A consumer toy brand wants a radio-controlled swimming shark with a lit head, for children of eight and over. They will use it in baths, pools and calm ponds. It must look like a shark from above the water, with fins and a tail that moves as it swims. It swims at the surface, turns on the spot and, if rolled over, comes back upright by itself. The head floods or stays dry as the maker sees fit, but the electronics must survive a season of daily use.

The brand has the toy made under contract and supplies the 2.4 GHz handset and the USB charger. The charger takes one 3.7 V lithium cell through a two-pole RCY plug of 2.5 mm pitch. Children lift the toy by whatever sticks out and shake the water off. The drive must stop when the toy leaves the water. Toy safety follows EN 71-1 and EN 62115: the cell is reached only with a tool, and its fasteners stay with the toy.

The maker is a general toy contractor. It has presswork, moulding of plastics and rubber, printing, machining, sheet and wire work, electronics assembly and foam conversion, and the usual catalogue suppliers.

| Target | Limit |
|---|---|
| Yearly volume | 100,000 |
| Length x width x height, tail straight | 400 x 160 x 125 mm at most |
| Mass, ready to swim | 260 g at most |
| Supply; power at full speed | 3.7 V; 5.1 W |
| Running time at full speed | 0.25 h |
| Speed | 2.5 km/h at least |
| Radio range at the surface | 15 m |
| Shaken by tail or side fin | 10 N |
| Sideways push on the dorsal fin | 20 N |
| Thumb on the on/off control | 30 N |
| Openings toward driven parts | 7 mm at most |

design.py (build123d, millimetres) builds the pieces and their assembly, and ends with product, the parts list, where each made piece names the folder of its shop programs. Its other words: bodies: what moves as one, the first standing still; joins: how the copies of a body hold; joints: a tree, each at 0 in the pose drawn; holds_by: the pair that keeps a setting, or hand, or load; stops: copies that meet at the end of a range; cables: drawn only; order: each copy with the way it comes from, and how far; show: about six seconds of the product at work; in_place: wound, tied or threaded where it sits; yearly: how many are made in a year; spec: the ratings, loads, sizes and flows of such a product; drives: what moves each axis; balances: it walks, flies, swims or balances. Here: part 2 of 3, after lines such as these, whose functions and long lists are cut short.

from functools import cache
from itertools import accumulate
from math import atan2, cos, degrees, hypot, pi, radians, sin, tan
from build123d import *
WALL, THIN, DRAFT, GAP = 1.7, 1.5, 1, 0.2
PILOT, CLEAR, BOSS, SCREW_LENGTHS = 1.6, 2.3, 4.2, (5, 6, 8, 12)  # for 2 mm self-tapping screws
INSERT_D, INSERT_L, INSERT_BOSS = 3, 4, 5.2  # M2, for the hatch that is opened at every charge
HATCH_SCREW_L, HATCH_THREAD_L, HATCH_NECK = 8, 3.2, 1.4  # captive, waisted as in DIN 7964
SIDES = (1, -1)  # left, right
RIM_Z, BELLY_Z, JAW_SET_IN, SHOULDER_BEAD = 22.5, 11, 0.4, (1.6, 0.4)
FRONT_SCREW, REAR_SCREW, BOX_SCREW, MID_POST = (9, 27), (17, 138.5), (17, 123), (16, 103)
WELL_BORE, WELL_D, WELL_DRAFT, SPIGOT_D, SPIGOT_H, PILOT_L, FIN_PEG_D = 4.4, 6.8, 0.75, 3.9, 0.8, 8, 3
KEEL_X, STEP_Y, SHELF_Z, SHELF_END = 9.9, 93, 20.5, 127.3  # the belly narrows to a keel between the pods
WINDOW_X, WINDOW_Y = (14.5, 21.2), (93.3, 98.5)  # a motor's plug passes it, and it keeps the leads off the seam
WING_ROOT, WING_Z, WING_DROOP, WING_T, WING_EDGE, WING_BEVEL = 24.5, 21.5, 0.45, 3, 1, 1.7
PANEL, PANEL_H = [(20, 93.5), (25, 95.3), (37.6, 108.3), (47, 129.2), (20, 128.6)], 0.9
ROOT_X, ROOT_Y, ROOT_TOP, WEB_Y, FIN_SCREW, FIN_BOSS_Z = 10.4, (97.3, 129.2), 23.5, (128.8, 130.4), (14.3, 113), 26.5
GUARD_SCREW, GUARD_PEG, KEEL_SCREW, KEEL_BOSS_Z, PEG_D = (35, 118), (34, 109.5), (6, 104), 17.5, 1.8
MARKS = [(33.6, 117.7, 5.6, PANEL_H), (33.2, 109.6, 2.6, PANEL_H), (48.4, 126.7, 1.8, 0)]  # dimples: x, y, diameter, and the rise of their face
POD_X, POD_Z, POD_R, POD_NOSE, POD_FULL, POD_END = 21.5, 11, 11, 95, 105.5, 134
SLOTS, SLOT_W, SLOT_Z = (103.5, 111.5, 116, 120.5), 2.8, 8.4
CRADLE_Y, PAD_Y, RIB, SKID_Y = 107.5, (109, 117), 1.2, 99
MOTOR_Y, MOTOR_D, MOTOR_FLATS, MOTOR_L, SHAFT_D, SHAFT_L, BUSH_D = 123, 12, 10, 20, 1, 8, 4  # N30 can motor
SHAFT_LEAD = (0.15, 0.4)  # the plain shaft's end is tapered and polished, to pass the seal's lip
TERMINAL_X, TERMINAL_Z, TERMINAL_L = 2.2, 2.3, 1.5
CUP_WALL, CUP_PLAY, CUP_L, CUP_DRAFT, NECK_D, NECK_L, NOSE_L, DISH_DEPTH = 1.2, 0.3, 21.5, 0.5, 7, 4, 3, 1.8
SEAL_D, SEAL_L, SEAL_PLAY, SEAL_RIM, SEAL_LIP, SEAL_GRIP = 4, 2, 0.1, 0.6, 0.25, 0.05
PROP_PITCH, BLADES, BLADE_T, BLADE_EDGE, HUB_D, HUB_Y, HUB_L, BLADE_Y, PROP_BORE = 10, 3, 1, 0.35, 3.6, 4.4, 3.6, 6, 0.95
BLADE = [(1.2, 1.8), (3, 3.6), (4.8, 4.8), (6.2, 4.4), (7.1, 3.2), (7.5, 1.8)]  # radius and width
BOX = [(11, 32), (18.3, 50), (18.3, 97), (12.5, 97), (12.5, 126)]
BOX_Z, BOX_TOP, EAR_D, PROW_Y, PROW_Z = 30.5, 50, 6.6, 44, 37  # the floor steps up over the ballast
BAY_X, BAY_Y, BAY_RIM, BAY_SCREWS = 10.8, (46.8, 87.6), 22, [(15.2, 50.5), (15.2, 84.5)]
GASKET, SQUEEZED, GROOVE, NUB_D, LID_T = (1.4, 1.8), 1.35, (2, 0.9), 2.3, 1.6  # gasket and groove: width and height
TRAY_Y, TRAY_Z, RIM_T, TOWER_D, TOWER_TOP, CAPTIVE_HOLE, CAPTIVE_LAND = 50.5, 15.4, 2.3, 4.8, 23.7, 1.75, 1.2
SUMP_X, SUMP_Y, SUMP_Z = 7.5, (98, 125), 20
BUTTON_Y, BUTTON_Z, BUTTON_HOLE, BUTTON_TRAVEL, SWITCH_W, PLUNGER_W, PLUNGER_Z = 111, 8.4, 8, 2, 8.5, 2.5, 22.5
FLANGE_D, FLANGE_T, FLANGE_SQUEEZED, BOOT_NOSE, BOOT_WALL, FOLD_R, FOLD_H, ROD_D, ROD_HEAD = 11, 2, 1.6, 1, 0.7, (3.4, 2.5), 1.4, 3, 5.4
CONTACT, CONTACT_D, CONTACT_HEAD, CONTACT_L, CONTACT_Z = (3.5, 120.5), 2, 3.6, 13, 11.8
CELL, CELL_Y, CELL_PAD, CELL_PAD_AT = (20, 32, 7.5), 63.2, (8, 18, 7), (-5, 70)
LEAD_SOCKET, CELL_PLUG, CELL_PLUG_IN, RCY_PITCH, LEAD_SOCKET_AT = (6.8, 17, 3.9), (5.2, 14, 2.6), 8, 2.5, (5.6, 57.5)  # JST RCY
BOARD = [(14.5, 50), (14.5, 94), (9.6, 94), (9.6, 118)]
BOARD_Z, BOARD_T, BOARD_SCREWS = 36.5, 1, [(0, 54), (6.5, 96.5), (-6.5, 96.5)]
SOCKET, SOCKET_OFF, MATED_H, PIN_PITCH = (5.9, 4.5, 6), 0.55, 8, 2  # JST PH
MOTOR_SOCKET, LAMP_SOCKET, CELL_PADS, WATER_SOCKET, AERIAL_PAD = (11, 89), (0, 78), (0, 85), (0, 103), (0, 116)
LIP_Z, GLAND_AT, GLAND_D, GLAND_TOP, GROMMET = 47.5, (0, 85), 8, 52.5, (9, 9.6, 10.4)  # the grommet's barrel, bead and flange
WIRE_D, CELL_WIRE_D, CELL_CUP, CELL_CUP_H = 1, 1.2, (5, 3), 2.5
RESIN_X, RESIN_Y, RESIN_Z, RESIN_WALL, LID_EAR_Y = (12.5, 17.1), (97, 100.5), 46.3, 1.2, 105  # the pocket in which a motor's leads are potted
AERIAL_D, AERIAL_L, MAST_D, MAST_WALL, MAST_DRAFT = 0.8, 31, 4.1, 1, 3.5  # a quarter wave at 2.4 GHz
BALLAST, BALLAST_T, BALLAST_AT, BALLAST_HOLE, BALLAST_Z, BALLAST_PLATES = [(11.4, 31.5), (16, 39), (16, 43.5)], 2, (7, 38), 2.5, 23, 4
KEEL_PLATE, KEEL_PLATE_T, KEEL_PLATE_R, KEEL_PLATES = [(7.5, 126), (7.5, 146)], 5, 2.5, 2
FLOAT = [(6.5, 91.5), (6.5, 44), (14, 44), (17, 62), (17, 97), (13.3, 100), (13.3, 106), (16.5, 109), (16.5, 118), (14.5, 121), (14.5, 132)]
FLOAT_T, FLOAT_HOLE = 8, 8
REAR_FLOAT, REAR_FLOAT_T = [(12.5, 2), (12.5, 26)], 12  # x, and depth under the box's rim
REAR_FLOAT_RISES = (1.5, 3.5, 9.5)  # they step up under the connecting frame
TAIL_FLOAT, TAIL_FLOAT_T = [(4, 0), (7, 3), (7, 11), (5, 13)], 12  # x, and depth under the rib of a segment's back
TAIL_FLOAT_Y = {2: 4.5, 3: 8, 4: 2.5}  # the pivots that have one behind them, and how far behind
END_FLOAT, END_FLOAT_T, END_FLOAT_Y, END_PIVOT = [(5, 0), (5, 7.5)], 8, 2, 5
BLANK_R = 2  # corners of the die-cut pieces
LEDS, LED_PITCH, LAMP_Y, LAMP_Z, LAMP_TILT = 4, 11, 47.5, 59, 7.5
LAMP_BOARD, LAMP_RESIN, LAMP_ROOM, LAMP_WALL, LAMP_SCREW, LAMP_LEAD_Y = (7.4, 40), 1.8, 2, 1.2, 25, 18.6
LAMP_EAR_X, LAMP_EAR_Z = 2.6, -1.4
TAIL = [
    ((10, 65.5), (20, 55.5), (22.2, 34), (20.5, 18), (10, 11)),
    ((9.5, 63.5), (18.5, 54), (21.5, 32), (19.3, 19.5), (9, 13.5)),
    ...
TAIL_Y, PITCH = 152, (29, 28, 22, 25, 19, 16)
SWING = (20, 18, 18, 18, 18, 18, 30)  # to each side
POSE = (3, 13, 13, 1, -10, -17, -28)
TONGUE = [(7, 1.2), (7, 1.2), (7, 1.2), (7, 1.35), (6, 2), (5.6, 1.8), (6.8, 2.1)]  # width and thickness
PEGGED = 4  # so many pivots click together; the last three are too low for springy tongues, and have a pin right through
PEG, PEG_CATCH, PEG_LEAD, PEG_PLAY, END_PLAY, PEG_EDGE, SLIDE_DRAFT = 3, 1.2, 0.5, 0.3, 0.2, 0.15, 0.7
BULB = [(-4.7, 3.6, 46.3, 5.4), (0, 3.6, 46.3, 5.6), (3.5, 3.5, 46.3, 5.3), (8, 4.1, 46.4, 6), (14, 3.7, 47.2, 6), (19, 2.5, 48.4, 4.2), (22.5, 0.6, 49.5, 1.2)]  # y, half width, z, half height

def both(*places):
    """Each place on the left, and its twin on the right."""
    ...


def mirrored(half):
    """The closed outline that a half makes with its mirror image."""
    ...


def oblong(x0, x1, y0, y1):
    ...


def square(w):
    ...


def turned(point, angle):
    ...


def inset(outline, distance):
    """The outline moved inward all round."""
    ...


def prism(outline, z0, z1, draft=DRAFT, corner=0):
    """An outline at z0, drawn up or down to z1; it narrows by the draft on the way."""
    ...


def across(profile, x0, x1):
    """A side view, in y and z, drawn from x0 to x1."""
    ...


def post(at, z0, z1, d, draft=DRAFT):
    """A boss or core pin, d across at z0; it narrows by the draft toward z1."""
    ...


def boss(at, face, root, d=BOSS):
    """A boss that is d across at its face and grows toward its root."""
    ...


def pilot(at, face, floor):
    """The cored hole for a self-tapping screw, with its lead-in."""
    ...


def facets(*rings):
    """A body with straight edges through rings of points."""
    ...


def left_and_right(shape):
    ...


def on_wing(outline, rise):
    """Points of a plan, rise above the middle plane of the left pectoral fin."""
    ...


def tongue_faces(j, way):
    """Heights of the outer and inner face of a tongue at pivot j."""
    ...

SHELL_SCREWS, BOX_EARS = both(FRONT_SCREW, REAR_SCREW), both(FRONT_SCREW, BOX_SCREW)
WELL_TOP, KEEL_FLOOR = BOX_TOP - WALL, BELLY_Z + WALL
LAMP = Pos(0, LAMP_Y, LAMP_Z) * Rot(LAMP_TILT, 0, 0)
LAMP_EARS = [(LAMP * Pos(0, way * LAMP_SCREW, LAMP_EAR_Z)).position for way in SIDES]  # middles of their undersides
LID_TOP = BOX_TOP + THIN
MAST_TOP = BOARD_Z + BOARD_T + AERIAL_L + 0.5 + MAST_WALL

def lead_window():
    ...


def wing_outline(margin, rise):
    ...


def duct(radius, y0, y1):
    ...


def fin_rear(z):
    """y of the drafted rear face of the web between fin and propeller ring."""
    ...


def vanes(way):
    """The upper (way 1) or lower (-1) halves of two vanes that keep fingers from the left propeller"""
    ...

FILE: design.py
@cache
def make_left_pectoral_fin():
    """The wing with its raised panel, a root plate, and the upper half of the propeller's ring."""
    with BuildPart() as fin:
        levels = [(WING_BEVEL, -WING_T / 2), (0, -WING_EDGE / 2), (0, WING_EDGE / 2), (WING_BEVEL, WING_T / 2)]
        add(Solid.make_loft([wing_outline(*level) for level in levels], ruled=True))
        add(facets(on_wing(inset(PANEL, -0.5), WING_T / 2 - 0.8), on_wing(inset(PANEL, 0.6), WING_T / 2 + PANEL_H)))
        add(prism(oblong(0, WING_ROOT, 80, 140), 0, 30, 0), mode=Mode.SUBTRACT)
        add(prism(oblong(ROOT_X, WING_ROOT + 0.7, *ROOT_Y), SHELF_Z, ROOT_TOP, 0))  # root plate
        outer, lean = POD_X + POD_R, 0.1
        with BuildSketch(Plane.XZ.offset(-WEB_Y[0])):
            Polygon((POD_X - POD_R, POD_Z), (outer, POD_Z), (outer + lean, on_wing([(outer + lean, 0)], 0)[0][2]), (WING_ROOT, WING_Z), (ROOT_X, WING_Z), align=None)
        web = extrude(amount=-3, mode=Mode.PRIVATE)
        add(web & across([(120, POD_Z), (fin_rear(POD_Z), POD_Z), (fin_rear(RIM_Z), RIM_Z), (120, RIM_Z)], 0, 40))
        add(duct(POD_R - 0.05, WEB_Y[1] - 0.8, POD_END) & across([(120, POD_Z), (POD_END, POD_Z), (POD_END - 0.3, RIM_Z), (120, RIM_Z)], 0, 40))
        add(duct(POD_R - THIN, WEB_Y[0] - 0.3, POD_END + 1), mode=Mode.SUBTRACT)
        add(vanes(1))
        under = lambda at: on_wing([at], 0)[0][2]
        add([boss(GUARD_SCREW, POD_Z, under(GUARD_SCREW)), boss(GUARD_PEG, POD_Z, under(GUARD_PEG), 2.8), post(GUARD_PEG, POD_Z, POD_Z - LID_T, PEG_D, 4)])
        add(boss(FIN_SCREW, FIN_BOSS_Z, WING_Z))
        nose = post((POD_X, POD_FULL), POD_Z, RIM_Z, 2 * (POD_FULL - POD_NOSE), -DRAFT) - post((POD_X, POD_FULL), POD_Z, RIM_Z, 2 * (POD_FULL - POD_NOSE - 1.1))
        reach = [(WING_ROOT + 0.4, 90), (40, 90), (40, POD_FULL + 0.5), (WING_ROOT + 0.4, POD_FULL + 0.5)]
        add(nose & facets([(*p, POD_Z) for p in inset(reach, 0.2)], on_wing(reach, 0)))  # the pod's nose, between wing and guard
        add([pilot(GUARD_SCREW, POD_Z, POD_Z + 5), pilot(FIN_SCREW, SHELF_Z, FIN_BOSS_Z - 1.1)], mode=Mode.SUBTRACT)
        add([post(at, SHELF_Z - 1, ROOT_TOP + 1, d, 0) for at, d in ((MID_POST, FIN_PEG_D + GAP), (BOX_SCREW, WELL_D + 1.15))] + [lead_window()], mode=Mode.SUBTRACT)
        for x, y, d, rise in MARKS:
            face = Plane(on_wing([(x, y)], WING_T / 2 + rise - 0.25)[0], z_dir=(WING_DROOP, 0, 1))
            add(Solid.make_cone(d / 2 - 0.3, d / 2 + 0.5, 0.8, face), mode=Mode.SUBTRACT)
    return fin.part


def make_right_pectoral_fin():
    with BuildPart() as fin:
        add(make_left_pectoral_fin())
        mirror(about=Plane.YZ, mode=Mode.REPLACE)
    return fin.part


def pod_body(depth):
    """All of the left pod that lies deeper than depth under its skin."""
    with BuildPart() as body:
        with BuildSketch(Plane((POD_X, POD_FULL, POD_Z), x_dir=(0, 0, 1), z_dir=(-1, 0, 0))):
            Ellipse(POD_R - depth, POD_FULL - POD_NOSE - depth)
            split(bisect_by=Plane.XZ)
            Polygon(*oblong(0, POD_R - depth, 0, POD_END - POD_FULL + depth), align=None)
            split(bisect_by=Plane.YZ)
        revolve(axis=Axis((POD_X, 0, POD_Z), (0, 1, 0)))
    return body.part


def can(margin, y):
    """Section of the motor with its two flats, grown by a margin, at y from its face."""
    with BuildSketch(Plane.XZ.offset(-y)) as section:
        Circle(MOTOR_D / 2 + margin)
        Rectangle(30, MOTOR_FLATS + 2 * margin, mode=Mode.INTERSECT)
    return section.sketch


def along(d, y0, y1, draft=0):
    """A round feature on the motor's axis."""
    return Rot(-90, 0, 0) * post((0, 0), y0, y1, d, draft)


def guard_slots():
    plans = [oblong(POD_X + way * 1.1, POD_X + way * 13, y - SLOT_W / 2, y + SLOT_W / 2) for y in SLOTS for way in SIDES]
    return [prism(plan, SLOT_Z, -1, -DRAFT) for plan in plans]


@cache
def make_left_guard():
    """A slotted half cage that cradles the motor cup, with vanes behind the propeller and a skid to stand on"""
    shoulder, nose = MOTOR_Y + CUP_WALL, MOTOR_Y - CUP_L - NOSE_L
    thruster = Pos(POD_X, MOTOR_Y, POD_Z)
    with BuildPart() as room:
        add(pod_body(THIN))
        ribs = [oblong(5, 40, CRADLE_Y - RIB / 2, CRADLE_Y + RIB / 2), oblong(POD_X - 5, POD_X + 5, shoulder + 0.2, shoulder + 0.2 + RIB)]
        add([prism(rib, POD_Z + 1, -1, -0.7) for rib in ribs] + [prism(oblong(POD_X - 0.6, POD_X + 0.6, 90, nose - 0.1), POD_Z - 2, 0, -0.7)], mode=Mode.SUBTRACT)
        add(thruster * extrude(can(CUP_PLAY + CUP_WALL - 0.03, CRADLE_Y - MOTOR_Y), 2, both=True, mode=Mode.PRIVATE))
        add(thruster * along(NECK_D + 0.05, 0, NECK_L))
    with BuildPart() as guard:
        add(pod_body(0))
        ears = [oblong(POD_X, GUARD_SCREW[0] + 2.8, GUARD_PEG[1] - 2.8, GUARD_SCREW[1] + 2.8), oblong(KEEL_SCREW[0] - 2.8, POD_X, KEEL_SCREW[1] - 2.8, KEEL_SCREW[1] + 2.8)]
        add([prism(ear, POD_Z, POD_Z - LID_T, 2, 2) for ear in ears])
        add(prism(oblong(POD_X - 0.6, POD_X + 0.6, SKID_Y, POD_FULL), 0.15, 4, -DRAFT))
        add([room.part, across([(80, POD_Z), (POD_END, POD_Z), (POD_END - 0.3, -1), (150, -1), (150, 30), (80, 30)], 0, 50)], mode=Mode.SUBTRACT)
        add(guard_slots(), mode=Mode.SUBTRACT)
        add(vanes(-1))
        add([post(at, POD_Z + 1, POD_Z - LID_T, d, 0) for at, d in ((GUARD_SCREW, CLEAR), (KEEL_SCREW, CLEAR), (GUARD_PEG, PEG_D + GAP))], mode=Mode.SUBTRACT)
    return guard.part


def make_right_guard():
    with BuildPart() as guard:
        add(make_left_guard())
        mirror(about=Plane.YZ, mode=Mode.REPLACE)
    return guard.part


def make_motor_cup():
    """The motor's own dry room, with a pocket for the shaft seal behind the seat of the motor's bush"""
    with BuildPart() as cup:
        extrude(can(CUP_PLAY + CUP_WALL, -CUP_L), -CUP_L - CUP_WALL, taper=CUP_DRAFT)
        add(along(NECK_D, CUP_WALL, NECK_L, 0.5))
        extrude(can(CUP_PLAY, -CUP_L), -CUP_L, taper=CUP_DRAFT, mode=Mode.SUBTRACT)
        add([along(BUSH_D + 0.7, 0, 0.4, 45), along(BUSH_D + 0.1, 0, 1), along(SEAL_D, 1, 1 + SEAL_PLAY + SEAL_L), along(SHAFT_D + 0.5, 0, NECK_L)], mode=Mode.SUBTRACT)
    return cup.part


def dish():
    """The hollow in the cap's nose that takes the resin."""
    return extrude(can(-1.3, -CUP_L - NOSE_L), -DISH_DEPTH, taper=2, mode=Mode.PRIVATE)


def lead_holes():
    return [Pos(way * TERMINAL_X, 0, TERMINAL_Z) * along(WIRE_D + 0.1, -CUP_L, -CUP_L - NOSE_L) for way in SIDES]


def make_motor_cap():
    """It is cemented into the cup and bears on the motor's end; the leads leave through a dish of resin"""
    with BuildPart() as cap:
        extrude(can(CUP_PLAY + CUP_WALL, -CUP_L), NOSE_L, taper=30)
        extrude(can(CUP_PLAY - 0.05, -CUP_L), MOTOR_L - CUP_L, taper=2)
        extrude(can(-0.9, -MOTOR_L), TERMINAL_L + GAP, taper=2, mode=Mode.SUBTRACT)
        add([dish(), *lead_holes()], mode=Mode.SUBTRACT)
    return cap.part


def make_motor_potting():
    with BuildPart() as resin:
        add(dish())
        add(lead_holes(), mode=Mode.SUBTRACT)
    return resin.part


def make_motor():
    with BuildPart() as motor:
        extrude(can(0, 0), MOTOR_L)
        add(along(BUSH_D, -MOTOR_L - 1, 1))
        with Locations(*[(way * TERMINAL_X, -MOTOR_L - TERMINAL_L / 2, TERMINAL_Z) for way in SIDES]):
            Box(1.2, TERMINAL_L, 0.3)
        add([along(7.6, 1 - MOTOR_L, -1), along(SHAFT_D + 0.04, -MOTOR_L - 0.5, 1)], mode=Mode.SUBTRACT)
    return motor.part


def make_motor_rotor():
    with BuildPart() as rotor:
        add(along(SHAFT_D, -MOTOR_L - 0.3, SHAFT_L))
        add([along(7, 5.5 - MOTOR_L, -2.5), along(2.6, 1.1 - MOTOR_L, -1.1)])  # armature, commutator and thrust collar
        with BuildSketch():
            Polygon((SHAFT_D / 2 - SHAFT_LEAD[0], SHAFT_L), (SHAFT_D / 2, SHAFT_L - SHAFT_LEAD[1]), (SHAFT_D / 2, SHAFT_L), align=None)
        revolve(axis=Axis.Y, mode=Mode.SUBTRACT)
    return rotor.part


def make_shaft_seal():
    """A rim, a web and a thin lip that points to the water, drawn free; it fills half its pocket, and grease lies round the lip."""
    front, rim, bore = 1 + SEAL_PLAY, SEAL_D / 2 + 0.1, SHAFT_D / 2 - SEAL_GRIP
    with BuildPart() as seal:
        with BuildSketch():
            section = [(bore + 0.5, 0), (rim, 0), (rim, SEAL_L - 0.3), (rim - 0.2, SEAL_L), (rim - SEAL_RIM, SEAL_L), (rim - SEAL_RIM, 0.4),
                       (bore + 0.65, 0.4), (bore + SEAL_LIP, 1.4), (bore, 1.4), (bore, 1.2)]
            Polygon(*[(r, front + y) for r, y in section], align=None)
        revolve(axis=Axis.Y)
    return seal.part


def blade_line(radius, width, hand):
    """The two ends, in x and y, of a blade's middle line at a radius."""
    rise = width / 2 * min(PROP_PITCH / (2 * pi * radius), 0.9)
    return (-width / 2, BLADE_Y - hand * rise), (width / 2, BLADE_Y + hand * rise)


def propeller(hand):
    """Three twisted blades of lens section, on a hub that is pressed 0.05 tight on the plain shaft

    Hand -1 drives ahead when it turns right-handed about +y.
    """
    sections = []
    for radius, width in BLADE:
        (x0, y0), (x1, y1) = blade_line(radius, width, hand)
        face, back = ([(x0, y0 + way * BLADE_EDGE / 2, radius), (0, BLADE_Y + way * BLADE_T / 2, radius), (x1, y1 + way * BLADE_EDGE / 2, radius)] for way in SIDES)
        sections.append(Wire([Edge.make_spline(face), Edge.make_line(face[2], back[2]), Edge.make_spline(back[::-1]), Edge.make_line(back[0], face[0])]))
    blade = Solid.make_loft(sections)
    with BuildPart() as screw:
        add(along(HUB_D, HUB_Y, HUB_Y + HUB_L))
        chamfer(screw.edges().filter_by(GeomType.CIRCLE), 0.3)
        add([Rot(0, 360 / BLADES * k, 0) * blade for k in range(BLADES)])
        add([along(PROP_BORE, HUB_Y, HUB_Y + HUB_L), along(PROP_BORE + 0.6, HUB_Y, HUB_Y + 0.4, 45)], mode=Mode.SUBTRACT)
    return screw.part


def make_left_propeller():
    return propeller(-1)


def make_right_propeller():
    return propeller(1)


# ---------------------------------------------------------------- dry box

BAY = oblong(-BAY_X, BAY_X, *BAY_Y)
SUMP = oblong(-SUMP_X, SUMP_X, *SUMP_Y)
FLOOR_Z, BOARD_TOP, HATCH_Z = BOX_Z + THIN, BOARD_Z + BOARD_T, BAY_RIM - SQUEEZED
FOLDS = [(FOLD_R[k % 2], SUMP_Z - FLANGE_T - k * FOLD_H) for k in range(6)]
HATCH_FACE, TRAY_FLOOR = HATCH_Z - LID_T, TRAY_Z + THIN
LEAD_X, LEAD_Z = sum(RESIN_X) / 2, BOX_TOP - WIRE_D / 2 - 0.05  # where a motor's leads cross the rim
CELL_CUP_PLAN = oblong(-CELL_CUP[0] / 2, CELL_CUP[0] / 2, -CELL_CUP[1] / 2, CELL_CUP[1] / 2)


def under_prow(margin=0):
    return prism(oblong(-30, 30, 10, PROW_Y + margin), PROW_Z + margin, BAY_RIM + 6, -DRAFT)


def box_room(margin=0):
    """The room for the main board, with the sump."""
    return (prism(inset(mirrored(BOX), THIN - margin), BOX_TOP, FLOOR_Z - margin, DRAFT, 1) - under_prow(WALL - margin)
            + prism(inset(SUMP, THIN - margin), FLOOR_Z, SUMP_Z + THIN - margin, DRAFT, 1))


def box_plan(ear_y):
    """The box's outline with its shoulders drawn back to ear_y."""
    return mirrored([*BOX[:2], *[(x, ear_y) for x, _ in BOX[2:4]], BOX[4]])


def resin_pocket():
    """The left pocket, which goes on through the lid."""
    plan = oblong(*RESIN_X, *RESIN_Y)
    return prism(plan, BOX_TOP, RESIN_Z, DRAFT, 0.6) + prism(plan, BOX_TOP, LID_TOP, -DRAFT, 0.6)


def lead_slots():
    """The left motor's leads are pressed into these from above, and the lid shuts them."""
    plans = [oblong(x - WIRE_D / 2, x + WIRE_D / 2, RESIN_Y[0] - 3, RESIN_Y[1] + 3) for x in (LEAD_X + pole * PIN_PITCH / 2 for pole in SIDES)]
    return [prism(plan, LEAD_Z - WIRE_D / 2, BOX_TOP + 1, 0) for plan in plans]


def cell_cup(margin=0):
    return prism(inset(CELL_CUP_PLAN, -margin), FLOOR_Z + CELL_CUP_H, FLOOR_Z, -DRAFT if margin else DRAFT, 1 + margin)


def cell_lead_holes():
    return [post((pole * PIN_PITCH / 2, 0), BOX_Z - 1, BOARD_Z, CELL_WIRE_D + 0.1, 0) for pole in SIDES]


def make_dry_box():
    """The main frame: a room for the board, a bay for the cell that opens downward, two pockets for resin, and four ears"""
    with BuildPart() as box:
        add([prism(mirrored(BOX), BOX_TOP, BOX_Z, DRAFT, 2), prism(box_plan(RESIN_Y[1] + RESIN_WALL), BOX_TOP, RESIN_Z - THIN, DRAFT, 2)])
        add(under_prow(), mode=Mode.SUBTRACT)
        add([prism(inset(BAY, -WALL), BAY_RIM, BOX_Z, -DRAFT, 3), prism(SUMP, BOX_Z, SUMP_Z, DRAFT, 2.5)])
        add([boss(at, TOWER_TOP, BOX_Z, INSERT_BOSS) for at in both(*BAY_SCREWS)] + [boss(at, CONTACT_Z, SUMP_Z) for at in both(CONTACT)])
        add([prism(oblong(-x, x, y - 1.5, y + 1.5), TOWER_TOP, BOX_Z, -DRAFT) for x, y in BAY_SCREWS])  # webs from the bay's wall to the bosses
        with BuildSketch(Plane.XY.offset(BOX_TOP)):
            with Locations(*BOX_EARS):
                Circle(EAR_D / 2)
            with Locations(*both((BOX_SCREW[0] - 2.8, BOX_SCREW[1]))):
                Rectangle(5.6, EAR_D)
            with Locations(*[(x, y + 3) for x, y in both(FRONT_SCREW)]):
                Rectangle(EAR_D, 6)
        extrude(amount=-WALL)
        add([box_room(), prism(BAY, BAY_RIM, BOX_Z, DRAFT, 1.3)], mode=Mode.SUBTRACT)
        add([room for left in (resin_pocket(), *lead_slots()) for room in left_and_right(left)], mode=Mode.SUBTRACT)
        add([boss(at, BOARD_Z, FLOOR_Z) for at in BOARD_SCREWS] + [Pos(CELL_PADS) * cell_cup(1)])
        add([Pos(CELL_PADS) * room for room in (cell_cup(), *cell_lead_holes())], mode=Mode.SUBTRACT)
        x, end = CELL[0] / 2 + GAP, CELL_Y + CELL[1] / 2 + GAP
        ribs = [oblong(x, BAY_X + 0.5, y - 0.5, y + 0.5) for y in (CELL_Y - 9, CELL_Y + 9)] + [oblong(x - 2, BAY_X + 0.5, end, end + 1)]
        add([rib for plan in ribs for rib in left_and_right(prism(plan, BAY_RIM + 2, BOX_Z, -DRAFT))])  # they place the cell
        add([pilot(at, BOARD_Z, FLOOR_Z - 0.1) for at in BOARD_SCREWS], mode=Mode.SUBTRACT)
        add([post(at, TOWER_TOP, TOWER_TOP + INSERT_L, INSERT_D, 0) + post(at, TOWER_TOP, BOX_Z - 0.2, CLEAR + 0.1, 0.5) for at in both(*BAY_SCREWS)], mode=Mode.SUBTRACT)
        add([post(at, WELL_TOP, BOX_TOP, CLEAR, 0) + post(at, WELL_TOP, WELL_TOP + SPIGOT_H + 0.05, SPIGOT_D + GAP, 5) for at in BOX_EARS], mode=Mode.SUBTRACT)
        add([post(at, CONTACT_Z, SUMP_Z + 2, CONTACT_D + 0.22, 0.5) + post(at, CONTACT_Z, CONTACT_Z + 0.4, CONTACT_D + 0.5, 45) for at in both(CONTACT)], mode=Mode.SUBTRACT)
        add(post((0, BUTTON_Y), SUMP_Z, SUMP_Z + 2, BUTTON_HOLE, 0), mode=Mode.SUBTRACT)
    return box.part


def mast(depth=0):
    """All of the aerial's mast that lies deeper than depth. Its wide mouth finds the wire's tip as the lid comes down."""
    return post(AERIAL_PAD, MAST_TOP - depth, BOX_TOP, MAST_D - 2 * depth, -MAST_DRAFT)


def make_box_lid():
    """Cemented on by its lip once the plugs are in. It carries the lamp on two posts, and a closed mast for the aerial"""
    front, rear = sorted(LAMP_EARS, key=lambda ear: ear.Y)
    with BuildPart() as lid:
        add(prism(inset(mirrored(BOX), THIN + 0.1), BOX_TOP, LIP_Z, 3, 1.2))
        add(prism(inset(mirrored(BOX), THIN + 1.4), BOX_TOP, LIP_Z - 0.5, -2, 1), mode=Mode.SUBTRACT)
        add(left_and_right(prism(oblong(RESIN_X[0] + 0.3, 20, RESIN_Y[0] - 11, RESIN_Y[0]), BOX_TOP, LIP_Z - 0.5, -2)), mode=Mode.SUBTRACT)  # for the motors' leads
        add([prism(box_plan(LID_EAR_Y), BOX_TOP, LID_TOP, 2, 2), prism(oblong(-3.5, 3.5, front.Y - 3, BOX[0][1] + 3), BOX_TOP, LID_TOP, 2, 2.5)])
        add([boss(GLAND_AT, LIP_Z, BOX_TOP, GLAND_D + 2.4), boss(GLAND_AT, GLAND_TOP, LID_TOP, GLAND_D + 2.6)])
        add([boss((0, ear.Y), ear.Z, LID_TOP) for ear in LAMP_EARS] + [boss((0, front.Y), front.Z - 6, BOX_TOP)])
        add(mast())
        add([boss((x, BUTTON_Y + 4), BOARD_TOP, BOX_TOP, 2) for x in (-7, 7)])  # they back the board over the switch
        add(post(GLAND_AT, LIP_Z, GLAND_TOP, GLAND_D, -0.5) + post(GLAND_AT, GLAND_TOP - 0.4, GLAND_TOP, GLAND_D, -45), mode=Mode.SUBTRACT)
        add([mast(MAST_WALL), *left_and_right(resin_pocket())], mode=Mode.SUBTRACT)
        add([pilot((0, front.Y), front.Z, front.Z - 5.1), pilot((0, rear.Y), rear.Z, LID_TOP)], mode=Mode.SUBTRACT)
    return lid.part


def make_lead_grommet():
    """It goes in behind the lamp's plug. Drawn free: the collar squeezes it by a ninth, which shuts its holes on the leads"""
    barrel, bead, flange = (d / 2 for d in GROMMET)
    with BuildPart() as grommet:
        with BuildSketch(Plane.XZ):
            Polygon((0, LIP_Z - 1.5), (GLAND_D / 2 - 0.3, LIP_Z - 1.5), (bead, LIP_Z - 0.4), (bead, LIP_Z - 0.1), (barrel, LIP_Z + 0.2), (barrel, GLAND_TOP),
                    (flange, GLAND_TOP), (flange, GLAND_TOP + 1.2), (0, GLAND_TOP + 1.2), align=None)
        revolve()
        with Locations(*[(way * PIN_PITCH / 2, 0, GLAND_TOP + 1.2) for way in SIDES]):
            Hole(WIRE_D / 2)
    return grommet.part


def make_motor_lead_potting():
    """Poured through the lid, round the two leads and over the seam."""
    with BuildPart() as resin:
        with Locations((-LEAD_X, 0)):
            add(resin_pocket())
        with BuildSketch(Plane.XZ):
            with Locations(*both((PIN_PITCH / 2, LEAD_Z))):
                Circle(WIRE_D / 2 + 0.03)
        extrude(amount=-LID_EAR_Y, mode=Mode.SUBTRACT)
    return resin.part


def make_cell_lead_potting():
    """The flying lead is stripped and tinned where the resin holds it, so that no water wicks along its strands."""
    with BuildPart() as resin:
        add(cell_cup())
        add(cell_lead_holes(), mode=Mode.SUBTRACT)
    return resin.part


def tray(margin=0):
    """The hollow of the battery lid, in which the cell's connector is stowed."""
    x = BAY_X - 1.35 + margin
    return prism(oblong(-x, x, TRAY_Y + THIN - margin, BAY_Y[1] - 1.35 + margin), HATCH_Z, TRAY_FLOOR - margin, 2, 0.8 + margin)


def make_battery_lid():
    """A deep tray and a thick rim against bowing, a groove for the gasket, and four towers that stop on the box and keep their screws

    Each screw is turned through the narrow land once, forming its own thread; after that its neck floats there, and its thread backs out into the tower.
    """
    (x, front), (_, rear) = BAY_SCREWS
    bank = 0.15 - GROOVE[0]
    with BuildPart() as lid:
        with BuildSketch(Plane.XY.offset(HATCH_Z)) as plan:
            Polygon(*inset(BAY, bank - 0.9), align=None)
            fillet(plan.vertices(), 4.1)
            with Locations((0, front), (0, rear)):
                SlotCenterToCenter(2 * x, INSERT_BOSS)
        extrude(amount=-LID_T)
        spots = [post(at, HATCH_FACE, HATCH_Z - RIM_T, WELL_BORE, -DRAFT) for at in both(*BAY_SCREWS)]
        add(prism(inset(BAY, bank - 0.9), HATCH_FACE, HATCH_Z - RIM_T, 2, 4.1).cut(*spots))
        add(prism(inset(BAY, bank - 0.9), HATCH_Z, HATCH_Z + GROOVE[1], 0, 4.1) - prism(inset(BAY, bank), HATCH_Z, HATCH_Z + GROOVE[1], 0, 3.2))
        add(prism(inset(BAY, 0.15), HATCH_Z, BAY_RIM + 0.5, 3, 1.2) - prism(inset(BAY, 1.35), HATCH_Z, BAY_RIM + 0.5, -3, 0.8))
        add([tray(THIN), *[post(at, HATCH_Z, TOWER_TOP, TOWER_D) for at in both(*BAY_SCREWS)]])
        add(tray(), mode=Mode.SUBTRACT)
        add([post(at, HATCH_FACE, TOWER_TOP, CAPTIVE_HOLE, 0) + post(at, HATCH_FACE + CAPTIVE_LAND, TOWER_TOP, CLEAR, -DRAFT) for at in both(*BAY_SCREWS)], mode=Mode.SUBTRACT)
    return lid.part


def make_lid_gasket():
    """Drawn at its free height, of which the lid takes a quarter. Twelve nubs, wider than the groove, keep it in the lid"""
    (width, height), middle = GASKET, GROOVE[0] / 2 - 0.15
    z, x, (front, rear) = HATCH_Z - (height - SQUEEZED) / 2, BAY_X + middle, BAY_Y
    nubs = [*both(*[(x, front + (rear - front) * (k + 0.5) / 4) for k in range(4)]), *both((BAY_X / 2, front - middle), (BAY_X / 2, rear + middle))]
    with BuildPart() as gasket:
        add(prism(inset(BAY, -middle - width / 2), z, z + height, 0, 2.2 + width / 2))
        add(prism(inset(BAY, width / 2 - middle), z, z + height, 0, 2.2 - width / 2), mode=Mode.SUBTRACT)
        chamfer(gasket.edges().filter_by(Plane.XY), 0.4)
        add([post(at, z + 0.45, z + height / 2 + 0.1, NUB_D, 0) for at in nubs])
    return gasket.part


def make_switch_boot():
    """A beaded plug in the sump's floor, a flange that the belly squeezes by a fifth, and a bellows over the push rod

    Its nose stands 0.6 further out of the belly than the switch travels.
    """
    plug, flange, nose, under, over = BUTTON_HOLE / 2, FLANGE_D / 2, ROD_D / 2 + 0.1, SUMP_Z - FLANGE_T, SUMP_Z + THIN
    outside = [(plug - 0.3, over + 1.1), (plug + 0.4, over + 0.4), (plug + 0.4, over), (plug + 0.1, over), (plug + 0.1, SUMP_Z), (flange, SUMP_Z),
               (flange, under), *FOLDS, (FOLD_R[1], BUTTON_Z + 0.6), (FOLD_R[1] - 0.6, BUTTON_Z), (0, BUTTON_Z)]
    inside = [(0, BUTTON_Z + BOOT_NOSE), (nose, BUTTON_Z + BOOT_NOSE), *[(r - BOOT_WALL, z) for r, z in FOLDS[::-1]], (plug - 0.9, under + 1), (plug - 0.9, over + 1.1)]
    with BuildPart() as boot:
        with BuildSketch(Plane.XZ):
            Polygon(*outside, *inside, align=None)
        revolve()
    return boot.part


def make_push_rod():
    """A long cap on the switch's plunger, captive in the boot"""
    tip, neck, top = BUTTON_Z + BOOT_NOSE, PLUNGER_Z - 1.2, PLUNGER_Z + 2
    with BuildPart() as rod:
        with BuildSketch(Plane.XZ):
            Polygon((0, tip), (ROD_D / 2 - 0.5, tip), (ROD_D / 2 - 0.2, tip + 0.3), (ROD_D / 2, neck - 1), (ROD_HEAD / 2 - 0.1, neck), (ROD_HEAD / 2, top), (0, top), align=None)
        revolve()
        add([prism(square(PLUNGER_W - 0.02), PLUNGER_Z, top, 0), prism(square(PLUNGER_W - 0.1), top - 0.3, top, -40)], mode=Mode.SUBTRACT)
    return rod.part


def make_water_contact():
    """A headed pin, nickel-plated to take solder. It gets its lead first, and is then sealed into its boss with epoxy"""
    with BuildPart() as pin:
        add([post((0, 0), -1.1, 0, CONTACT_HEAD, 0), post((0, 0), 0, CONTACT_L, CONTACT_D, 0)])
        rims = pin.edges().filter_by(GeomType.CIRCLE).sort_by(Axis.Z)
        chamfer([rims[0], rims[-1]], 0.3)
    return pin.part


def die_cut(half, thickness, holes=(), corner=BLANK_R):
    """A flat blank with rounded corners."""
    with BuildPart() as blank:
        with BuildSketch() as plan:
            Polygon(*mirrored(half), align=None)
            fillet(plan.vertices(), corner)
            for at, d in holes:
                with Locations(at):
                    Circle(d / 2, mode=Mode.SUBTRACT)
        extrude(amount=thickness, dir=(0, 0, 1))
    return blank.part


def make_ballast_plate():
    """Shaped to the jaw"""
    return die_cut(BALLAST, BALLAST_T, [(at, BALLAST_HOLE) for at in both(BALLAST_AT)])


def make_keel_plate():
    """Bedded in epoxy in the keel's pocket"""
    return die_cut(KEEL_PLATE, KEEL_PLATE_T, corner=KEEL_PLATE_R)


def make_float():
    """Closed-cell foam on the lid, forked round the lamp and its lead, with a hole for the aerial's mast"""
    return die_cut(FLOAT, FLOAT_T, [(AERIAL_PAD, FLOAT_HOLE)])


def make_rear_float():
    """Closed-cell foam behind the box, which carries the keel plates and the first links"""
    return die_cut(REAR_FLOAT, REAR_FLOAT_T)


def make_tail_float():
    """Closed-cell foam that carries the pins and the tail fin; its shoulders are cut back from the lip of the link ahead"""
    return die_cut(TAIL_FLOAT, TAIL_FLOAT_T)


def make_end_float():
    """Closed-cell foam in the last segment, between its pin and the tail fin's cheeks"""
    return die_cut(END_FLOAT, END_FLOAT_T)


def make_cell_pad():
    """Foam that presses the cell against the bay's ceiling"""
    with BuildPart() as pad:
        with BuildSketch():
            RectangleRounded(*CELL_PAD[:2], BLANK_R)
        extrude(amount=CELL_PAD[2])
    return pad.part


def make_cell():
    with BuildPart() as cell:
        Box(*CELL, align=(Align.CENTER, Align.CENTER, Align.MAX))
        fillet(cell.edges().filter_by(Axis.Y), 1.5)
    return cell.part

def make_lead_socket():
    """The shrouded half of the cell's connector, on the flying lead."""
    with BuildPart() as socket:
        Box(*LEAD_SOCKET, align=(Align.CENTER, Align.MIN, Align.CENTER))
        with Locations((0, LEAD_SOCKET[1] - CELL_PLUG_IN)):
            add(keyed_plug(0), mode=Mode.SUBTRACT)
    return socket.part


def keyed_plug(grip):
    """Two chamfered edges let it go in one way up only."""
    x, z = CELL_PLUG[0] / 2 + grip, CELL_PLUG[2] / 2
    with BuildPart() as plug:
        with BuildSketch(Plane.XZ):
            Polygon(*mirrored([(x, -z), (x, z - 0.6), (x - 0.6, z)]), align=None)
        extrude(amount=-CELL_PLUG[1])
    return plug.part


def make_cell_plug():
    return keyed_plug(0.015)


def make_main_board():
    """Radio, controller, regulator and both motor bridges"""
    with BuildPart() as board:
        with BuildSketch() as plan:
            Polygon(*mirrored(BOARD), align=None)
            fillet(plan.vertices(), 1)
            with Locations(*BOARD_SCREWS):
                Circle(1.1, mode=Mode.SUBTRACT)
        extrude(amount=BOARD_T)
    return board.part


def mating_part(grip=0):
    """The part of a JST PH plug that enters its socket, with the key."""
    x, y = SOCKET[0] / 2 - 0.5 + grip, SOCKET[1] / 2
    return prism([(-x, 0.5 - y), (x, 0.5 - y), (x, y - 0.5), (0.7, y - 0.5), (0.7, y), (-0.7, y), (-0.7, y - 0.5), (-x, y - 0.5)], 1.2, SOCKET[2], 0)


def make_socket():
    with BuildPart() as socket:
        with Locations((0, -SOCKET_OFF)):
            Box(*SOCKET, align=(Align.CENTER, Align.CENTER, Align.MIN))
            add(mating_part(), mode=Mode.SUBTRACT)
    return socket.part


def make_plug():
    with BuildPart() as plug:
        with Locations((0, -SOCKET_OFF)):
            add(mating_part(0.015))
        with Locations((0, -SOCKET_OFF, MATED_H)):
            Box(SOCKET[0] - 0.1, SOCKET[1], MATED_H - SOCKET[2], align=(Align.CENTER, Align.CENTER, Align.MAX))
        with Locations(*[(way * PIN_PITCH / 2, 0, MATED_H) for way in SIDES]):
            Hole(WIRE_D / 2 + 0.05, 1)
    return plug.part


def make_switch():
    z = BOARD_Z - SWITCH_W
    with BuildPart() as switch:
        add(prism(square(SWITCH_W), z, BOARD_Z, 0))
        add([prism(square(PLUNGER_W + 0.1), z, z + 2, 0), prism(square(PLUNGER_W + 2.1), z + 2, z + 5 + BUTTON_TRAVEL, 0)], mode=Mode.SUBTRACT)
    return switch.part


def make_switch_plunger():
    z = BOARD_Z - SWITCH_W + 2
    with BuildPart() as plunger:
        add([prism(square(PLUNGER_W), PLUNGER_Z, z, 0), prism(square(PLUNGER_W + 2), z, z + 3, 0)])
    return plunger.part


# ---------------------------------------------------------------- lamp unit

LAMP_PLAN = oblong(-LAMP_BOARD[0] / 2, LAMP_BOARD[0] / 2, -LAMP_BOARD[1] / 2, LAMP_BOARD[1] / 2)


def lamp_pocket(z1):
    return prism(inset(LAMP_PLAN, -0.2), -LAMP_RESIN, z1, 2, 1)


def make_lamp_case():
    """A clear trough, open below: the board shuts it, and resin seals the board's back"""
    slope = tan(radians(LAMP_TILT))
    with BuildPart() as case:
        add(prism(inset(LAMP_PLAN, -0.2 - LAMP_WALL), -LAMP_RESIN, BOARD_T + LAMP_ROOM + LAMP_WALL, 2, 2))
        for way in SIDES:  # the ears lie level in the head
            y, z = way * LAMP_SCREW, LAMP_EAR_Z
            ends = [(y + d, z - d * slope) for d in (-way * 4.4, way * 2.6)]
            side = [*ends, *[(u, v + THIN * hypot(1, slope)) for u, v in ends[::-1]]]
            add(across(side, -4, 4) & prism(oblong(-LAMP_EAR_X, LAMP_EAR_X, y - way * 7, y + way * 2.5), -4, 3, 0, 2.2))
            add(post((0, y - 0.1 + THIN * slope), -4, 3, CLEAR + 0.2, 0), mode=Mode.SUBTRACT)
        add([lamp_pocket(BOARD_T), prism(inset(LAMP_PLAN, 0.4), BOARD_T, BOARD_T + LAMP_ROOM, 2, 1)], mode=Mode.SUBTRACT)
    return case.part


def make_light_board():
    """Four yellow LEDs in a row, with their resistors."""
    with BuildPart() as board:
        with BuildSketch():
            RectangleRounded(*LAMP_BOARD, 1)
        extrude(amount=BOARD_T)
    return board.part


def make_lamp_potting():
    with BuildPart() as resin:
        add(lamp_pocket(0))
        with Locations(*both((PIN_PITCH / 2, LAMP_LEAD_Y))):
            Hole(WIRE_D / 2 + 0.05)
    return resin.part


def make_screw(length):
    """Pan head, cross recess, 2 mm, self-tapping."""
    with BuildPart() as screw:
        with BuildSketch(Plane.XZ):
            Polygon((0, -length), (0.2, -length), (1, 1.6 - length), (1, 0), (1.9, 0), (1.9, 0.95), (1.3, 1.65), (0, 1.65), align=None)
        revolve()
        with Locations((0, 0, 1.65)):
            Box(2, 0.5, 1.8, mode=Mode.SUBTRACT)
            Box(0.5, 2, 1.8, mode=Mode.SUBTRACT)
    return screw.part


def make_hatch_screw():
    """Pan head, cross recess, M2, with a neck between head and thread."""
    neck, start = HATCH_NECK / 2, HATCH_THREAD_L - HATCH_SCREW_L
    with BuildPart() as screw:
        with BuildSketch(Plane.XZ):
            Polygon((0, -HATCH_SCREW_L), (0.75, -HATCH_SCREW_L), (1, 0.25 - HATCH_SCREW_L), (1, start), (neck, start), (neck, 0), (2, 0), (2, 0.7), (1.2, 1.6), (0, 1.6), align=None)
        revolve()
        with Locations((0, 0, 1.6)):
            Box(2, 0.5, 1.8, mode=Mode.SUBTRACT)
            Box(0.5, 2, 1.8, mode=Mode.SUBTRACT)
    return screw.part


def make_insert():
    with BuildPart() as insert:
        Cylinder(INSERT_D / 2, INSERT_L, align=(Align.CENTER, Align.CENTER, Align.MAX))
        Hole(1)
    return insert.part


# ---------------------------------------------------------------- places

LINKS = list(accumulate((Pos(0, pitch) * Rot(0, 0, angle) for pitch, angle in zip((TAIL_Y, *PITCH), POSE)), lambda a, b: a * b))
THRUSTERS = [Pos(way * POD_X, MOTOR_Y, POD_Z) for way in SIDES]
UPSIDE_DOWN = Rot(180, 0, 0)
SOCKETS = [*[Pos(*at, BOARD_TOP) * Rot(0, 0, 90 * way) for at, way in zip(both(MOTOR_SOCKET), SIDES)],
           Pos(*LAMP_SOCKET, BOARD_TOP), Pos(*WATER_SOCKET, BOARD_TOP)]
CONNECTOR = Pos(*LEAD_SOCKET_AT, TRAY_FLOOR + LEAD_SOCKET[2] / 2)
BALLAST_TOP = BALLAST_Z + BALLAST_PLATES * BALLAST_T
STERN = Pos(0, BOX[-1][1], BOX_TOP) * Rot(-90 - DRAFT, 0, 0)  # on the box's rear wall


def under_back(j, y):
    """A place on the underside of the sloping rib, y behind pivot j."""
    nose = TONGUE[j][0] / 2
    return LINKS[j] * Pos(0, -nose, tongue_faces(j, 1)[1]) * Rot(-SLIDE_DRAFT, 0, 0) * Pos(0, nose + y)


def from_below(places, z):
    return [Pos(*at, z) * UPSIDE_DOWN for at in places]


# ---------------------------------------------------------------- wiring

UP, DOWN, AFT, FORE = (0, 0, 1), (0, 0, -1), (0, 1, 0), (0, -1, 0)
PLUG_TOP, COLLAR_TOP, BEND = BOARD_TOP + MATED_H, GLAND_TOP + 1.5, 3.2


def wire(colour, *way, d=WIRE_D):
    return {"d": d, "finish": f"{colour} plastic", "through": [["head", list(point), list(heading)] for point, heading in way]}


def motor_lead(side, pole):
    """A loop of slack in the box, through the slots and the resin, then taut down the box's side and through the window to the motor's cap."""
    (x, y), end, slot = MOTOR_SOCKET, POD_X + pole * TERMINAL_X, LEAD_X + pole * PIN_PITCH / 2
    y, r, z, out = y + pole * PIN_PITCH / 2, 3.6 + 0.55 * pole, POD_Z + TERMINAL_Z, RESIN_Y[1] + RESIN_WALL
    drop, turn = WINDOW_X[1] - 2.1 + pole * 0.9, WINDOW_Y[0] + 1.2
    way = [((x, y, PLUG_TOP), UP), ((x, y - BEND - 0.5, PLUG_TOP + BEND + 0.55 * pole), FORE), ((x - r, 74, 45.5), FORE), ((x, 74 - r, 45), (1, 0, 0)), ((x + r, 74, 45), AFT),
           ((slot, 84, 46.3), (0, 0.96, 0.28)), ((slot, RESIN_Y[0] - 3, LEAD_Z), AFT), ((slot, out, LEAD_Z), AFT), ((slot, out + BEND, LEAD_Z - BEND), DOWN),
           ((slot, out + BEND, 35), DOWN), ((drop - 1, 99.5, 27), (0.3, -0.8, -0.5)), ((drop, turn, 20), DOWN),
           ((end, MOTOR_Y - CUP_L - NOSE_L, z), AFT), ((end, MOTOR_Y - MOTOR_L - TERMINAL_L, z), AFT)]
    return wire("red" if pole > 0 else "black", *[((side * p[0], *p[1:]), (side * h[0], *h[1:])) for p, h in way])


def lamp_lead(pole):
    """It lies in a loop in the box, so that the lid is held well clear while the lamp is plugged in."""
    x, y, gland, up, nose = pole * PIN_PITCH / 2, LAMP_SOCKET[1], GLAND_AT[1], turned((0, 1), LAMP_TILT), LIP_Z - 1.5
    lane, low, post_y = -6.3, nose - BEND - 0.6 - 0.55 * pole, LAMP_EARS[0].Y
    resin, pad = (tuple((LAMP * Pos(x, LAMP_LEAD_Y, h)).position) for h in (-LAMP_RESIN, 0))
    return wire("red" if pole > 0 else "black", ((x, y, PLUG_TOP), UP), ((x, y - BEND, PLUG_TOP + BEND), FORE), ((x, 62, low + 2), FORE),
                ((lane / 2, 58, low + 1), (-1, 0, 0)), ((lane - 0.7, 62, low + 0.5), AFT), ((lane, gland + 3.5, low), AFT), (((lane + x) / 2, gland + 7.3, low), (1, 0, 0)),
                ((x, gland + 3.8, low), FORE), ((x, gland, nose), UP), ((x, gland, COLLAR_TOP), UP), ((x, gland - BEND, COLLAR_TOP + BEND), FORE),
                ((3.1 * pole, post_y, resin[2] - 4.7), FORE), (resin, (0, *up)), (pad, (0, *up)))


def water_lead(side):
    (x, y), start, top = (side * CONTACT[0], CONTACT[1]), (side * PIN_PITCH / 2, WATER_SOCKET[1]), PLUG_TOP + 3
    return wire("yellow", ((*start, PLUG_TOP), UP), ((start[0], start[1] + 3, top), AFT), ((x, y - 3, top), AFT), ((x, y, PLUG_TOP), DOWN),
                ((x, y, CONTACT_Z + CONTACT_L), DOWN))


def flying_lead(pole):
    """60 mm from the bay's ceiling to the socket, which is lifted right out of the belly to be plugged; it is stowed in the lid's tray."""
    x, y, (sx, sy, sz) = pole * PIN_PITCH / 2, CELL_PADS[1], CONNECTOR.position
    z, end = sz - 0.65 * pole, sx + pole * RCY_PITCH / 2
    return wire("red" if pole > 0 else "black", ((x, y, BOARD_Z), DOWN), ((x, y, 24), DOWN), ((0.6, y - 5.5, z), FORE), ((0.6, sy + 7, z), FORE),
                ((end - 7.4, sy - 0.5, z), FORE), ((end - 3.7, sy - 4.2, z), (1, 0, 0)), ((end, sy, sz), AFT), d=CELL_WIRE_D)


def cell_lead(pole):
    """The cell's own short lead, from its protection circuit round to its plug."""
    sx, sy, sz = CONNECTOR.position
    x, start, end, z = sx + pole * RCY_PITCH / 2, CELL_Y + CELL[1] / 2, sy + LEAD_SOCKET[1] + CELL_PLUG[1] - CELL_PLUG_IN, BOX_Z - CELL[2] / 2
    return wire("red" if pole > 0 else "black", ((x, start, z), AFT), ((x, end + (z - sz) / 2, (z + sz) / 2), DOWN), ((x, end, sz), FORE), d=CELL_WIRE_D)


AERIAL = wire("white", ((*AERIAL_PAD, BOARD_TOP), UP), ((*AERIAL_PAD, BOARD_TOP + AERIAL_L), UP), d=AERIAL_D)

# ---------------------------------------------------------------- the product

AMBER = {"material": "ABS", "finish": "#d9a112 translucent plastic"}
CLEAR_ABS = {"material": "ABS", "finish": "clear"}
DARK_ABS = {"material": "ABS", "finish": "#2b2b2b plastic"}
MOTOR = "brushed DC motor N30, 3.7 V, 0.66 A at 11000 rpm, stall 1.5 A, plain stainless shaft 1 x 8 with tapered end"
SWITCH = "latching push switch 8.5 x 8.5, surface mount, 2 mm travel, 30 V 0.1 A"
SEALANT = {"bought": "two-part epoxy potting resin, poured", "material": "resin", "finish": "#e8e4d8 plastic"}
TAIL_PIECES = [f"Segment {k}" for k in range(1, 7)] + ["Tail fin"]
TAIL_PINS = {f"{size} tail pin": j for j, size in enumerate(("Long", "Middle", "Short"), PEGGED)}  # with their pivots
TAIL_FOAM = {**{f"Tail float-{n}": j for n, j in enumerate(TAIL_FLOAT_Y, 1)}, "End float-1": END_PIVOT}  # with the pivots ahead of them
TAIL_BODIES = [name.lower() for name in TAIL_PIECES]
TAIL_GRIP = (LINKS[6] * Pos(0, BULB[4][0], BULB[4][2])).position
HINGED_ON = ["Upper shell-1", *[f"{name}-1" for name in TAIL_PIECES]]


def made(name, **words):
    return {name: {"folder": name.lower().replace(" ", "_"), **words}}


def copies(name, *numbers):
    return [f"{name}-{k}" for k in numbers]


def put(names, way, travel=40, **words):
    return {"put": [names] if isinstance(names, str) else names, "from": list(way), "travel": travel, **words}


def sway(phase):
    """One instant of a wave that runs down the tail."""
    return {f"tail {j + 1}": round(0.8 * SWING[j] * sin(radians(phase - 55 * j)) - POSE[j], 1) for j in range(7)}


product = {
    "name": "RC bionic shark with lit head",
    "yearly": 100000,
    "pieces": {
        **{k: v for name in ("Upper shell", "Lower shell", "Belly cover", "Top cap", "Dorsal fin", "Left pectoral fin", "Right pectoral fin",
                             "Left guard", "Right guard", "Connecting frame", *TAIL_PIECES) for k, v in made(name, **AMBER).items()},
        **made("Dry box", **CLEAR_ABS), **made("Box lid", **CLEAR_ABS), **made("Battery lid", **CLEAR_ABS), **made("Lamp case", **CLEAR_ABS),
        **made("Motor cup", **DARK_ABS), **made("Motor cap", **DARK_ABS), **made("Push rod", **DARK_ABS),
        **made("Left propeller", material="PP", finish="black plastic"), **made("Right propeller", material="PP", finish="black plastic"),
        **made("Lid gasket", material="silicone", finish="white rubber"), **made("Switch boot", material="silicone", finish="black rubber"),
        **made("Lead grommet", material="silicone", finish="black rubber"),
        # closed-cell EVA, self-adhesive
        **made("Float", material="foam", finish="white foam"), **made("Rear float", material="foam", finish="#6b4a0c foam"),
        **made("Tail float", material="foam", finish="#d9a112 foam"), **made("End float", material="foam", finish="#d9a112 foam"),
        **made("Cell pad", material="foam", finish="black foam"),
        **made("Water contact", material="stainless steel 304", finish="nickel"),
        **{k: v for name in ("Ballast plate", "Keel plate") for k, v in made(name, material="stainless steel 430", finish="stainless steel").items()},
        **{k: v for name in TAIL_PINS for k, v in made(name, material="stainless steel 304", finish="stainless steel").items()},
        **made("Main board", material="FR4", finish="green plastic"), **made("Light board", material="FR4", finish="white plastic"),
        "Motor": {"bought": MOTOR, "material": "steel", "finish": "zinc steel", "grams": 6},
        "Motor rotor": {"bought": MOTOR, "material": "stainless steel 420", "finish": "stainless steel", "grams": 2.5},
        "Shaft seal": {"bought": "lip seal 1 x 4 x 2, NBR, greased", "material": "rubber NBR", "finish": "black rubber", "grams": 0.02},
        "Cell": {"bought": "lithium-polymer cell 752030, 3.7 V 350 mAh 20 C, 32 long with its protection circuit and thermistor", "finish": "aluminium", "grams": 10},
        "Socket": {"bought": "JST B2B-PH-K socket, 2 poles, 2 A", "material": "PA6", "finish": "white plastic", "grams": 0.15},
        "Plug": {"bought": "JST PHR-2 keyed plug, 2 poles, 2 A", "material": "PA6", "finish": "white plastic", "grams": 0.15},
        "Lead socket": {"bought": "JST RCY socket SYP-02T, 2 poles, 3 A, on 24 AWG leads", "material": "PA6", "finish": "red plastic", "grams": 0.5},
        "Cell plug": {"bought": "JST RCY keyed plug SYR-02T, 2 poles, 3 A", "material": "PA6", "finish": "red plastic", "grams": 0.3},
        "Switch": {"bought": SWITCH, "material": "PA6", "finish": "grey plastic", "grams": 0.7},
        "Switch plunger": {"bought": SWITCH, "material": "acetal (POM)", "finish": "blue plastic", "grams": 0.2},
        "Insert": {"bought": f"INSERT M2x{INSERT_L}"},
        "Hatch screw": {"bought": f"captive pan head screw M2 x {HATCH_SCREW_L}, waisted, cross recess", "material": "stainless steel 304", "finish": "stainless steel",
                        "threads": [{"male": True, "d": 2, "pitch": 0.4, "from": [0, 0, HATCH_THREAD_L - HATCH_SCREW_L], "to": [0, 0, -HATCH_SCREW_L]}]},
        "Motor lead potting": SEALANT, "Cell lead potting": SEALANT, "Motor potting": SEALANT, "Lamp potting": SEALANT,
        **{f"Screw 2x{length}": {"bought": f"TAPPING 2x{length}", "material": "stainless steel 304", "finish": "stainless steel"} for length in SCREW_LENGTHS},
    },
    "bodies": {
        "head": ["Upper shell-1"],
        "left rotor": ["Motor rotor-1", "Left propeller-1"],
        "right rotor": ["Motor rotor-2", "Right propeller-1"],
        **{body: [f"{name}-1", *[f"{pin}-1" for pin, j in TAIL_PINS.items() if j == k + 1], *[foam for foam, j in TAIL_FOAM.items() if j == k]]
           for k, (body, name) in enumerate(zip(TAIL_BODIES, TAIL_PIECES))},
        "button": ["Switch plunger-1", "Push rod-1"],
    },
    "joins": [
        # glue between two ABS pieces is solvent cement, elsewhere epoxy or the foam's own adhesive
        ["Dorsal fin-1", "Upper shell-1", "glue"], ["Top cap-1", "Upper shell-1", "snap"], ["Belly cover-1", "Lower shell-1", "snap"],
        ["Box lid-1", "Dry box-1", "glue"], ["Switch boot-1", "Dry box-1", "snap"], ["Switch-1", "Main board-1", "solder"], ["Push rod-1", "Switch plunger-1", "press"],
        ["Float-1", "Box lid-1", "glue"], ["Cell pad-1", "Battery lid-1", "glue"], ["Rear float-1", "Dry box-1", "glue"],
        *[[*copies("Rear float", k + 1, k), "glue"] for k in range(1, len(REAR_FLOAT_RISES))],
        *[[foam, f"{TAIL_PIECES[j]}-1", "glue"] for foam, j in TAIL_FOAM.items()],
        ["Keel plate-1", "Lower shell-1", "glue"], *[[*copies("Keel plate", k + 1, k), "glue"] for k in range(1, KEEL_PLATES)],
        ["Lamp potting-1", "Lamp case-1", "glue"], ["Lamp potting-1", "Light board-1", "glue"], ["Cell lead potting-1", "Dry box-1", "glue"],
        *[[resin, wall, "glue"] for resin in copies("Motor lead potting", 1, 2) for wall in ("Dry box-1", "Box lid-1")],
        ["Left propeller-1", "Motor rotor-1", "press"], ["Right propeller-1", "Motor rotor-2", "press"],
        ["Lead grommet-1", "Box lid-1", "snap"], ["Lid gasket-1", "Battery lid-1", "press"],
        *[[insert, "Dry box-1", "press"] for insert in copies("Insert", 1, 2, 3, 4)],  # knurled and set with heat
        # a plug holds by its contacts and its friction ramp
        *[join for k in range(1, 5) for join in ([f"Socket-{k}", "Main board-1", "solder"], [f"Plug-{k}", f"Socket-{k}", "press"])],
        ["Cell plug-1", "Lead socket-1", "press"],
        *[join for k in (1, 2) for join in ([f"Water contact-{k}", "Dry box-1", "glue"], [f"Shaft seal-{k}", f"Motor cup-{k}", "press"],
                                            [f"Motor cap-{k}", f"Motor cup-{k}", "glue"], [f"Motor potting-{k}", f"Motor cap-{k}", "glue"])],
        # the pegs click in and then turn freely
        *[[a, b, "snap"] for a, b in zip(HINGED_ON[1:PEGGED + 1], ["Lower shell-1", *HINGED_ON[1:]])], ["Segment 1-1", "Connecting frame-1", "snap"],
        *[[f"{pin}-1", HINGED_ON[j], "press"] for pin, j in TAIL_PINS.items()],
    ],
    "joints": [
        *[{"name": f"{side} propeller", "type": "hinge", "on": "head", "moves": f"{side} rotor", "at": list(place.position), "axis": list(AFT)}
          for side, place in zip(("left", "right"), THRUSTERS)],
        *[{"name": f"tail {j + 1}", "type": "hinge", "on": ["head", *TAIL_BODIES][j], "moves": TAIL_BODIES[j], "axis": list(UP),
           "at": list((LINKS[j] * Pos(0, 0, TAIL[j][2][1])).position), "range": [-SWING[j] - POSE[j], SWING[j] - POSE[j]], "holds_by": "load"} for j in range(7)],
        # it latches at one push and lets go at the next; the boot's bellows folds with it
        {"name": "power button", "type": "slide", "on": "head", "moves": "button", "at": [0, BUTTON_Y, PLUNGER_Z], "axis": list(UP),
         "range": [0, BUTTON_TRAVEL], "holds_by": ["Switch plunger-1", "Switch-1"]},
    ],
    "stops": [{"joint": f"tail {j + 1}", "at": way * SWING[j] - POSE[j], "between": HINGED_ON[j:j + 2]} for j in range(7) for way in SIDES],
    # At full throttle, 11000 rpm, the seal takes 0.1 mN m and the propeller 0.8; each pushes with about 0.3 N, which gives 3 km/h.
    "drives": [{"joint": f"{side} propeller", "by": [f"Motor-{k}", f"Motor rotor-{k}"], "rated": 0.0009, "peak": 0.002, "speed": 66000, "brake": False}
               for k, side in ((1, "left"), (2, "right"))],
    "balances": True,
    # Rails: VBAT, 3.7 V from the cell through its 3 A plug and the flying lead, 1.4 A at full throttle and 2.2 A with both motors stalled;
    # VSW, the same behind a resettable 2 A fuse, which is for shorts, and the two MOSFETs that the belly button switches, so that the button
    # cuts both drives; VMOT, behind a 68 milliohm shunt, for the bridges; 3.0 V, 30 mA, from the regulator, for radio and controller.
    # Left and right motor: one bridge of 4 A MOSFETs each, plugs 1 and 2, 1.5 A at stall. The controller ramps them up and reads both ends of
    # the shunt. It stops them within 0.5 s when they draw 0.4 A more than their throttle asks (one jammed propeller adds 0.6 A), and when the
    # cell runs flat or the signal is lost. Light board: 40 mA from VSW through a low-side MOSFET, plug 3.
    # Water contacts: an input of the controller, which stops the motors in air, plug 4. No wire enters the tail.
    # Aerial: a stiff, straight wire, soldered at the radio; it stands dry in the lid's closed mast, and its free end is above the water.
    "cables": [*[motor_lead(side, pole) for side in SIDES for pole in SIDES], *map(lamp_lead, SIDES), *map(water_lead, SIDES),
               *map(flying_lead, SIDES), *map(cell_lead, SIDES), AERIAL],
    "order": [
        {"group": "board", "steps": [{"put": ["Main board-1"]}, put(copies("Socket", 1, 2, 3, 4), UP), put(["Switch-1", "Switch plunger-1"], DOWN), put("Push rod-1", DOWN)]},
        # the flying lead's tinned ends stand up from their resin; the board goes down over them, and they are soldered from above
        {"group": "dry box", "steps": [
            {"put": ["Dry box-1"]}, put(copies("Insert", 1, 2, 3, 4), DOWN), put(copies("Water contact", 1, 2), DOWN), put("Switch boot-1", DOWN),
            {"put": ["Cell lead potting-1"], "in_place": "poured"}, put("@board", UP), put(copies("Screw 2x5", 1, 2, 3), UP), put("Plug-4", UP),
            *[put(f"Rear float-{k + 1}", AFT) for k in range(len(REAR_FLOAT_RISES))]]},
        {"group": "lamp", "steps": [{"put": ["Lamp case-1"]}, put("Light board-1", (0, *turned((0, -1), LAMP_TILT))), {"put": ["Lamp potting-1"], "in_place": "poured"}]},
        {"group": "lid", "steps": [{"put": ["Box lid-1"]}, put("@lamp", UP), put(copies("Screw 2x6", 7, 8), UP), put("Lead grommet-1", UP)]},
        {"group": "back", "steps": [{"put": ["Upper shell-1"]}, put("Dorsal fin-1", UP), put("Top cap-1", UP)]},
        *[{"group": f"{side.lower()} thruster", "steps": [
            {"put": [f"Motor cup-{k}"]}, put(f"Shaft seal-{k}", FORE), put([f"Motor-{k}", f"Motor rotor-{k}"], FORE), put(f"Motor cap-{k}", FORE),
            {"put": [f"Motor potting-{k}"], "in_place": "poured"}, put(f"{side} propeller-1", AFT)]} for k, side in ((1, "Left"), (2, "Right"))],
        {"group": "hatch", "steps": [{"put": ["Battery lid-1"]}, put("Lid gasket-1", UP), put("Cell pad-1", UP)]},
        *[{"group": TAIL_BODIES[j], "steps": [{"put": [f"{TAIL_PIECES[j]}-1"]}, put(foam, (*turned((0, -1), sum(POSE[:j + 1])), 0))]} for foam, j in TAIL_FOAM.items()],
        {"put": ["Lower shell-1"]}, *[put(f"Ballast plate-{k + 1}", UP) for k in range(BALLAST_PLATES)], put(copies("Screw 2x12", 1, 2), UP),
        *[put(f"Keel plate-{k + 1}", UP) for k in range(KEEL_PLATES)],
        put(["Left pectoral fin-1", "Right pectoral fin-1"], UP, 60), put(copies("Screw 2x6", 1, 2), DOWN),
        # each thruster's plug goes through its window first
        put("@left thruster", DOWN), put("@right thruster", DOWN), put(["Left guard-1", "Right guard-1"], DOWN), put(copies("Screw 2x6", 3, 4, 5, 6), DOWN),
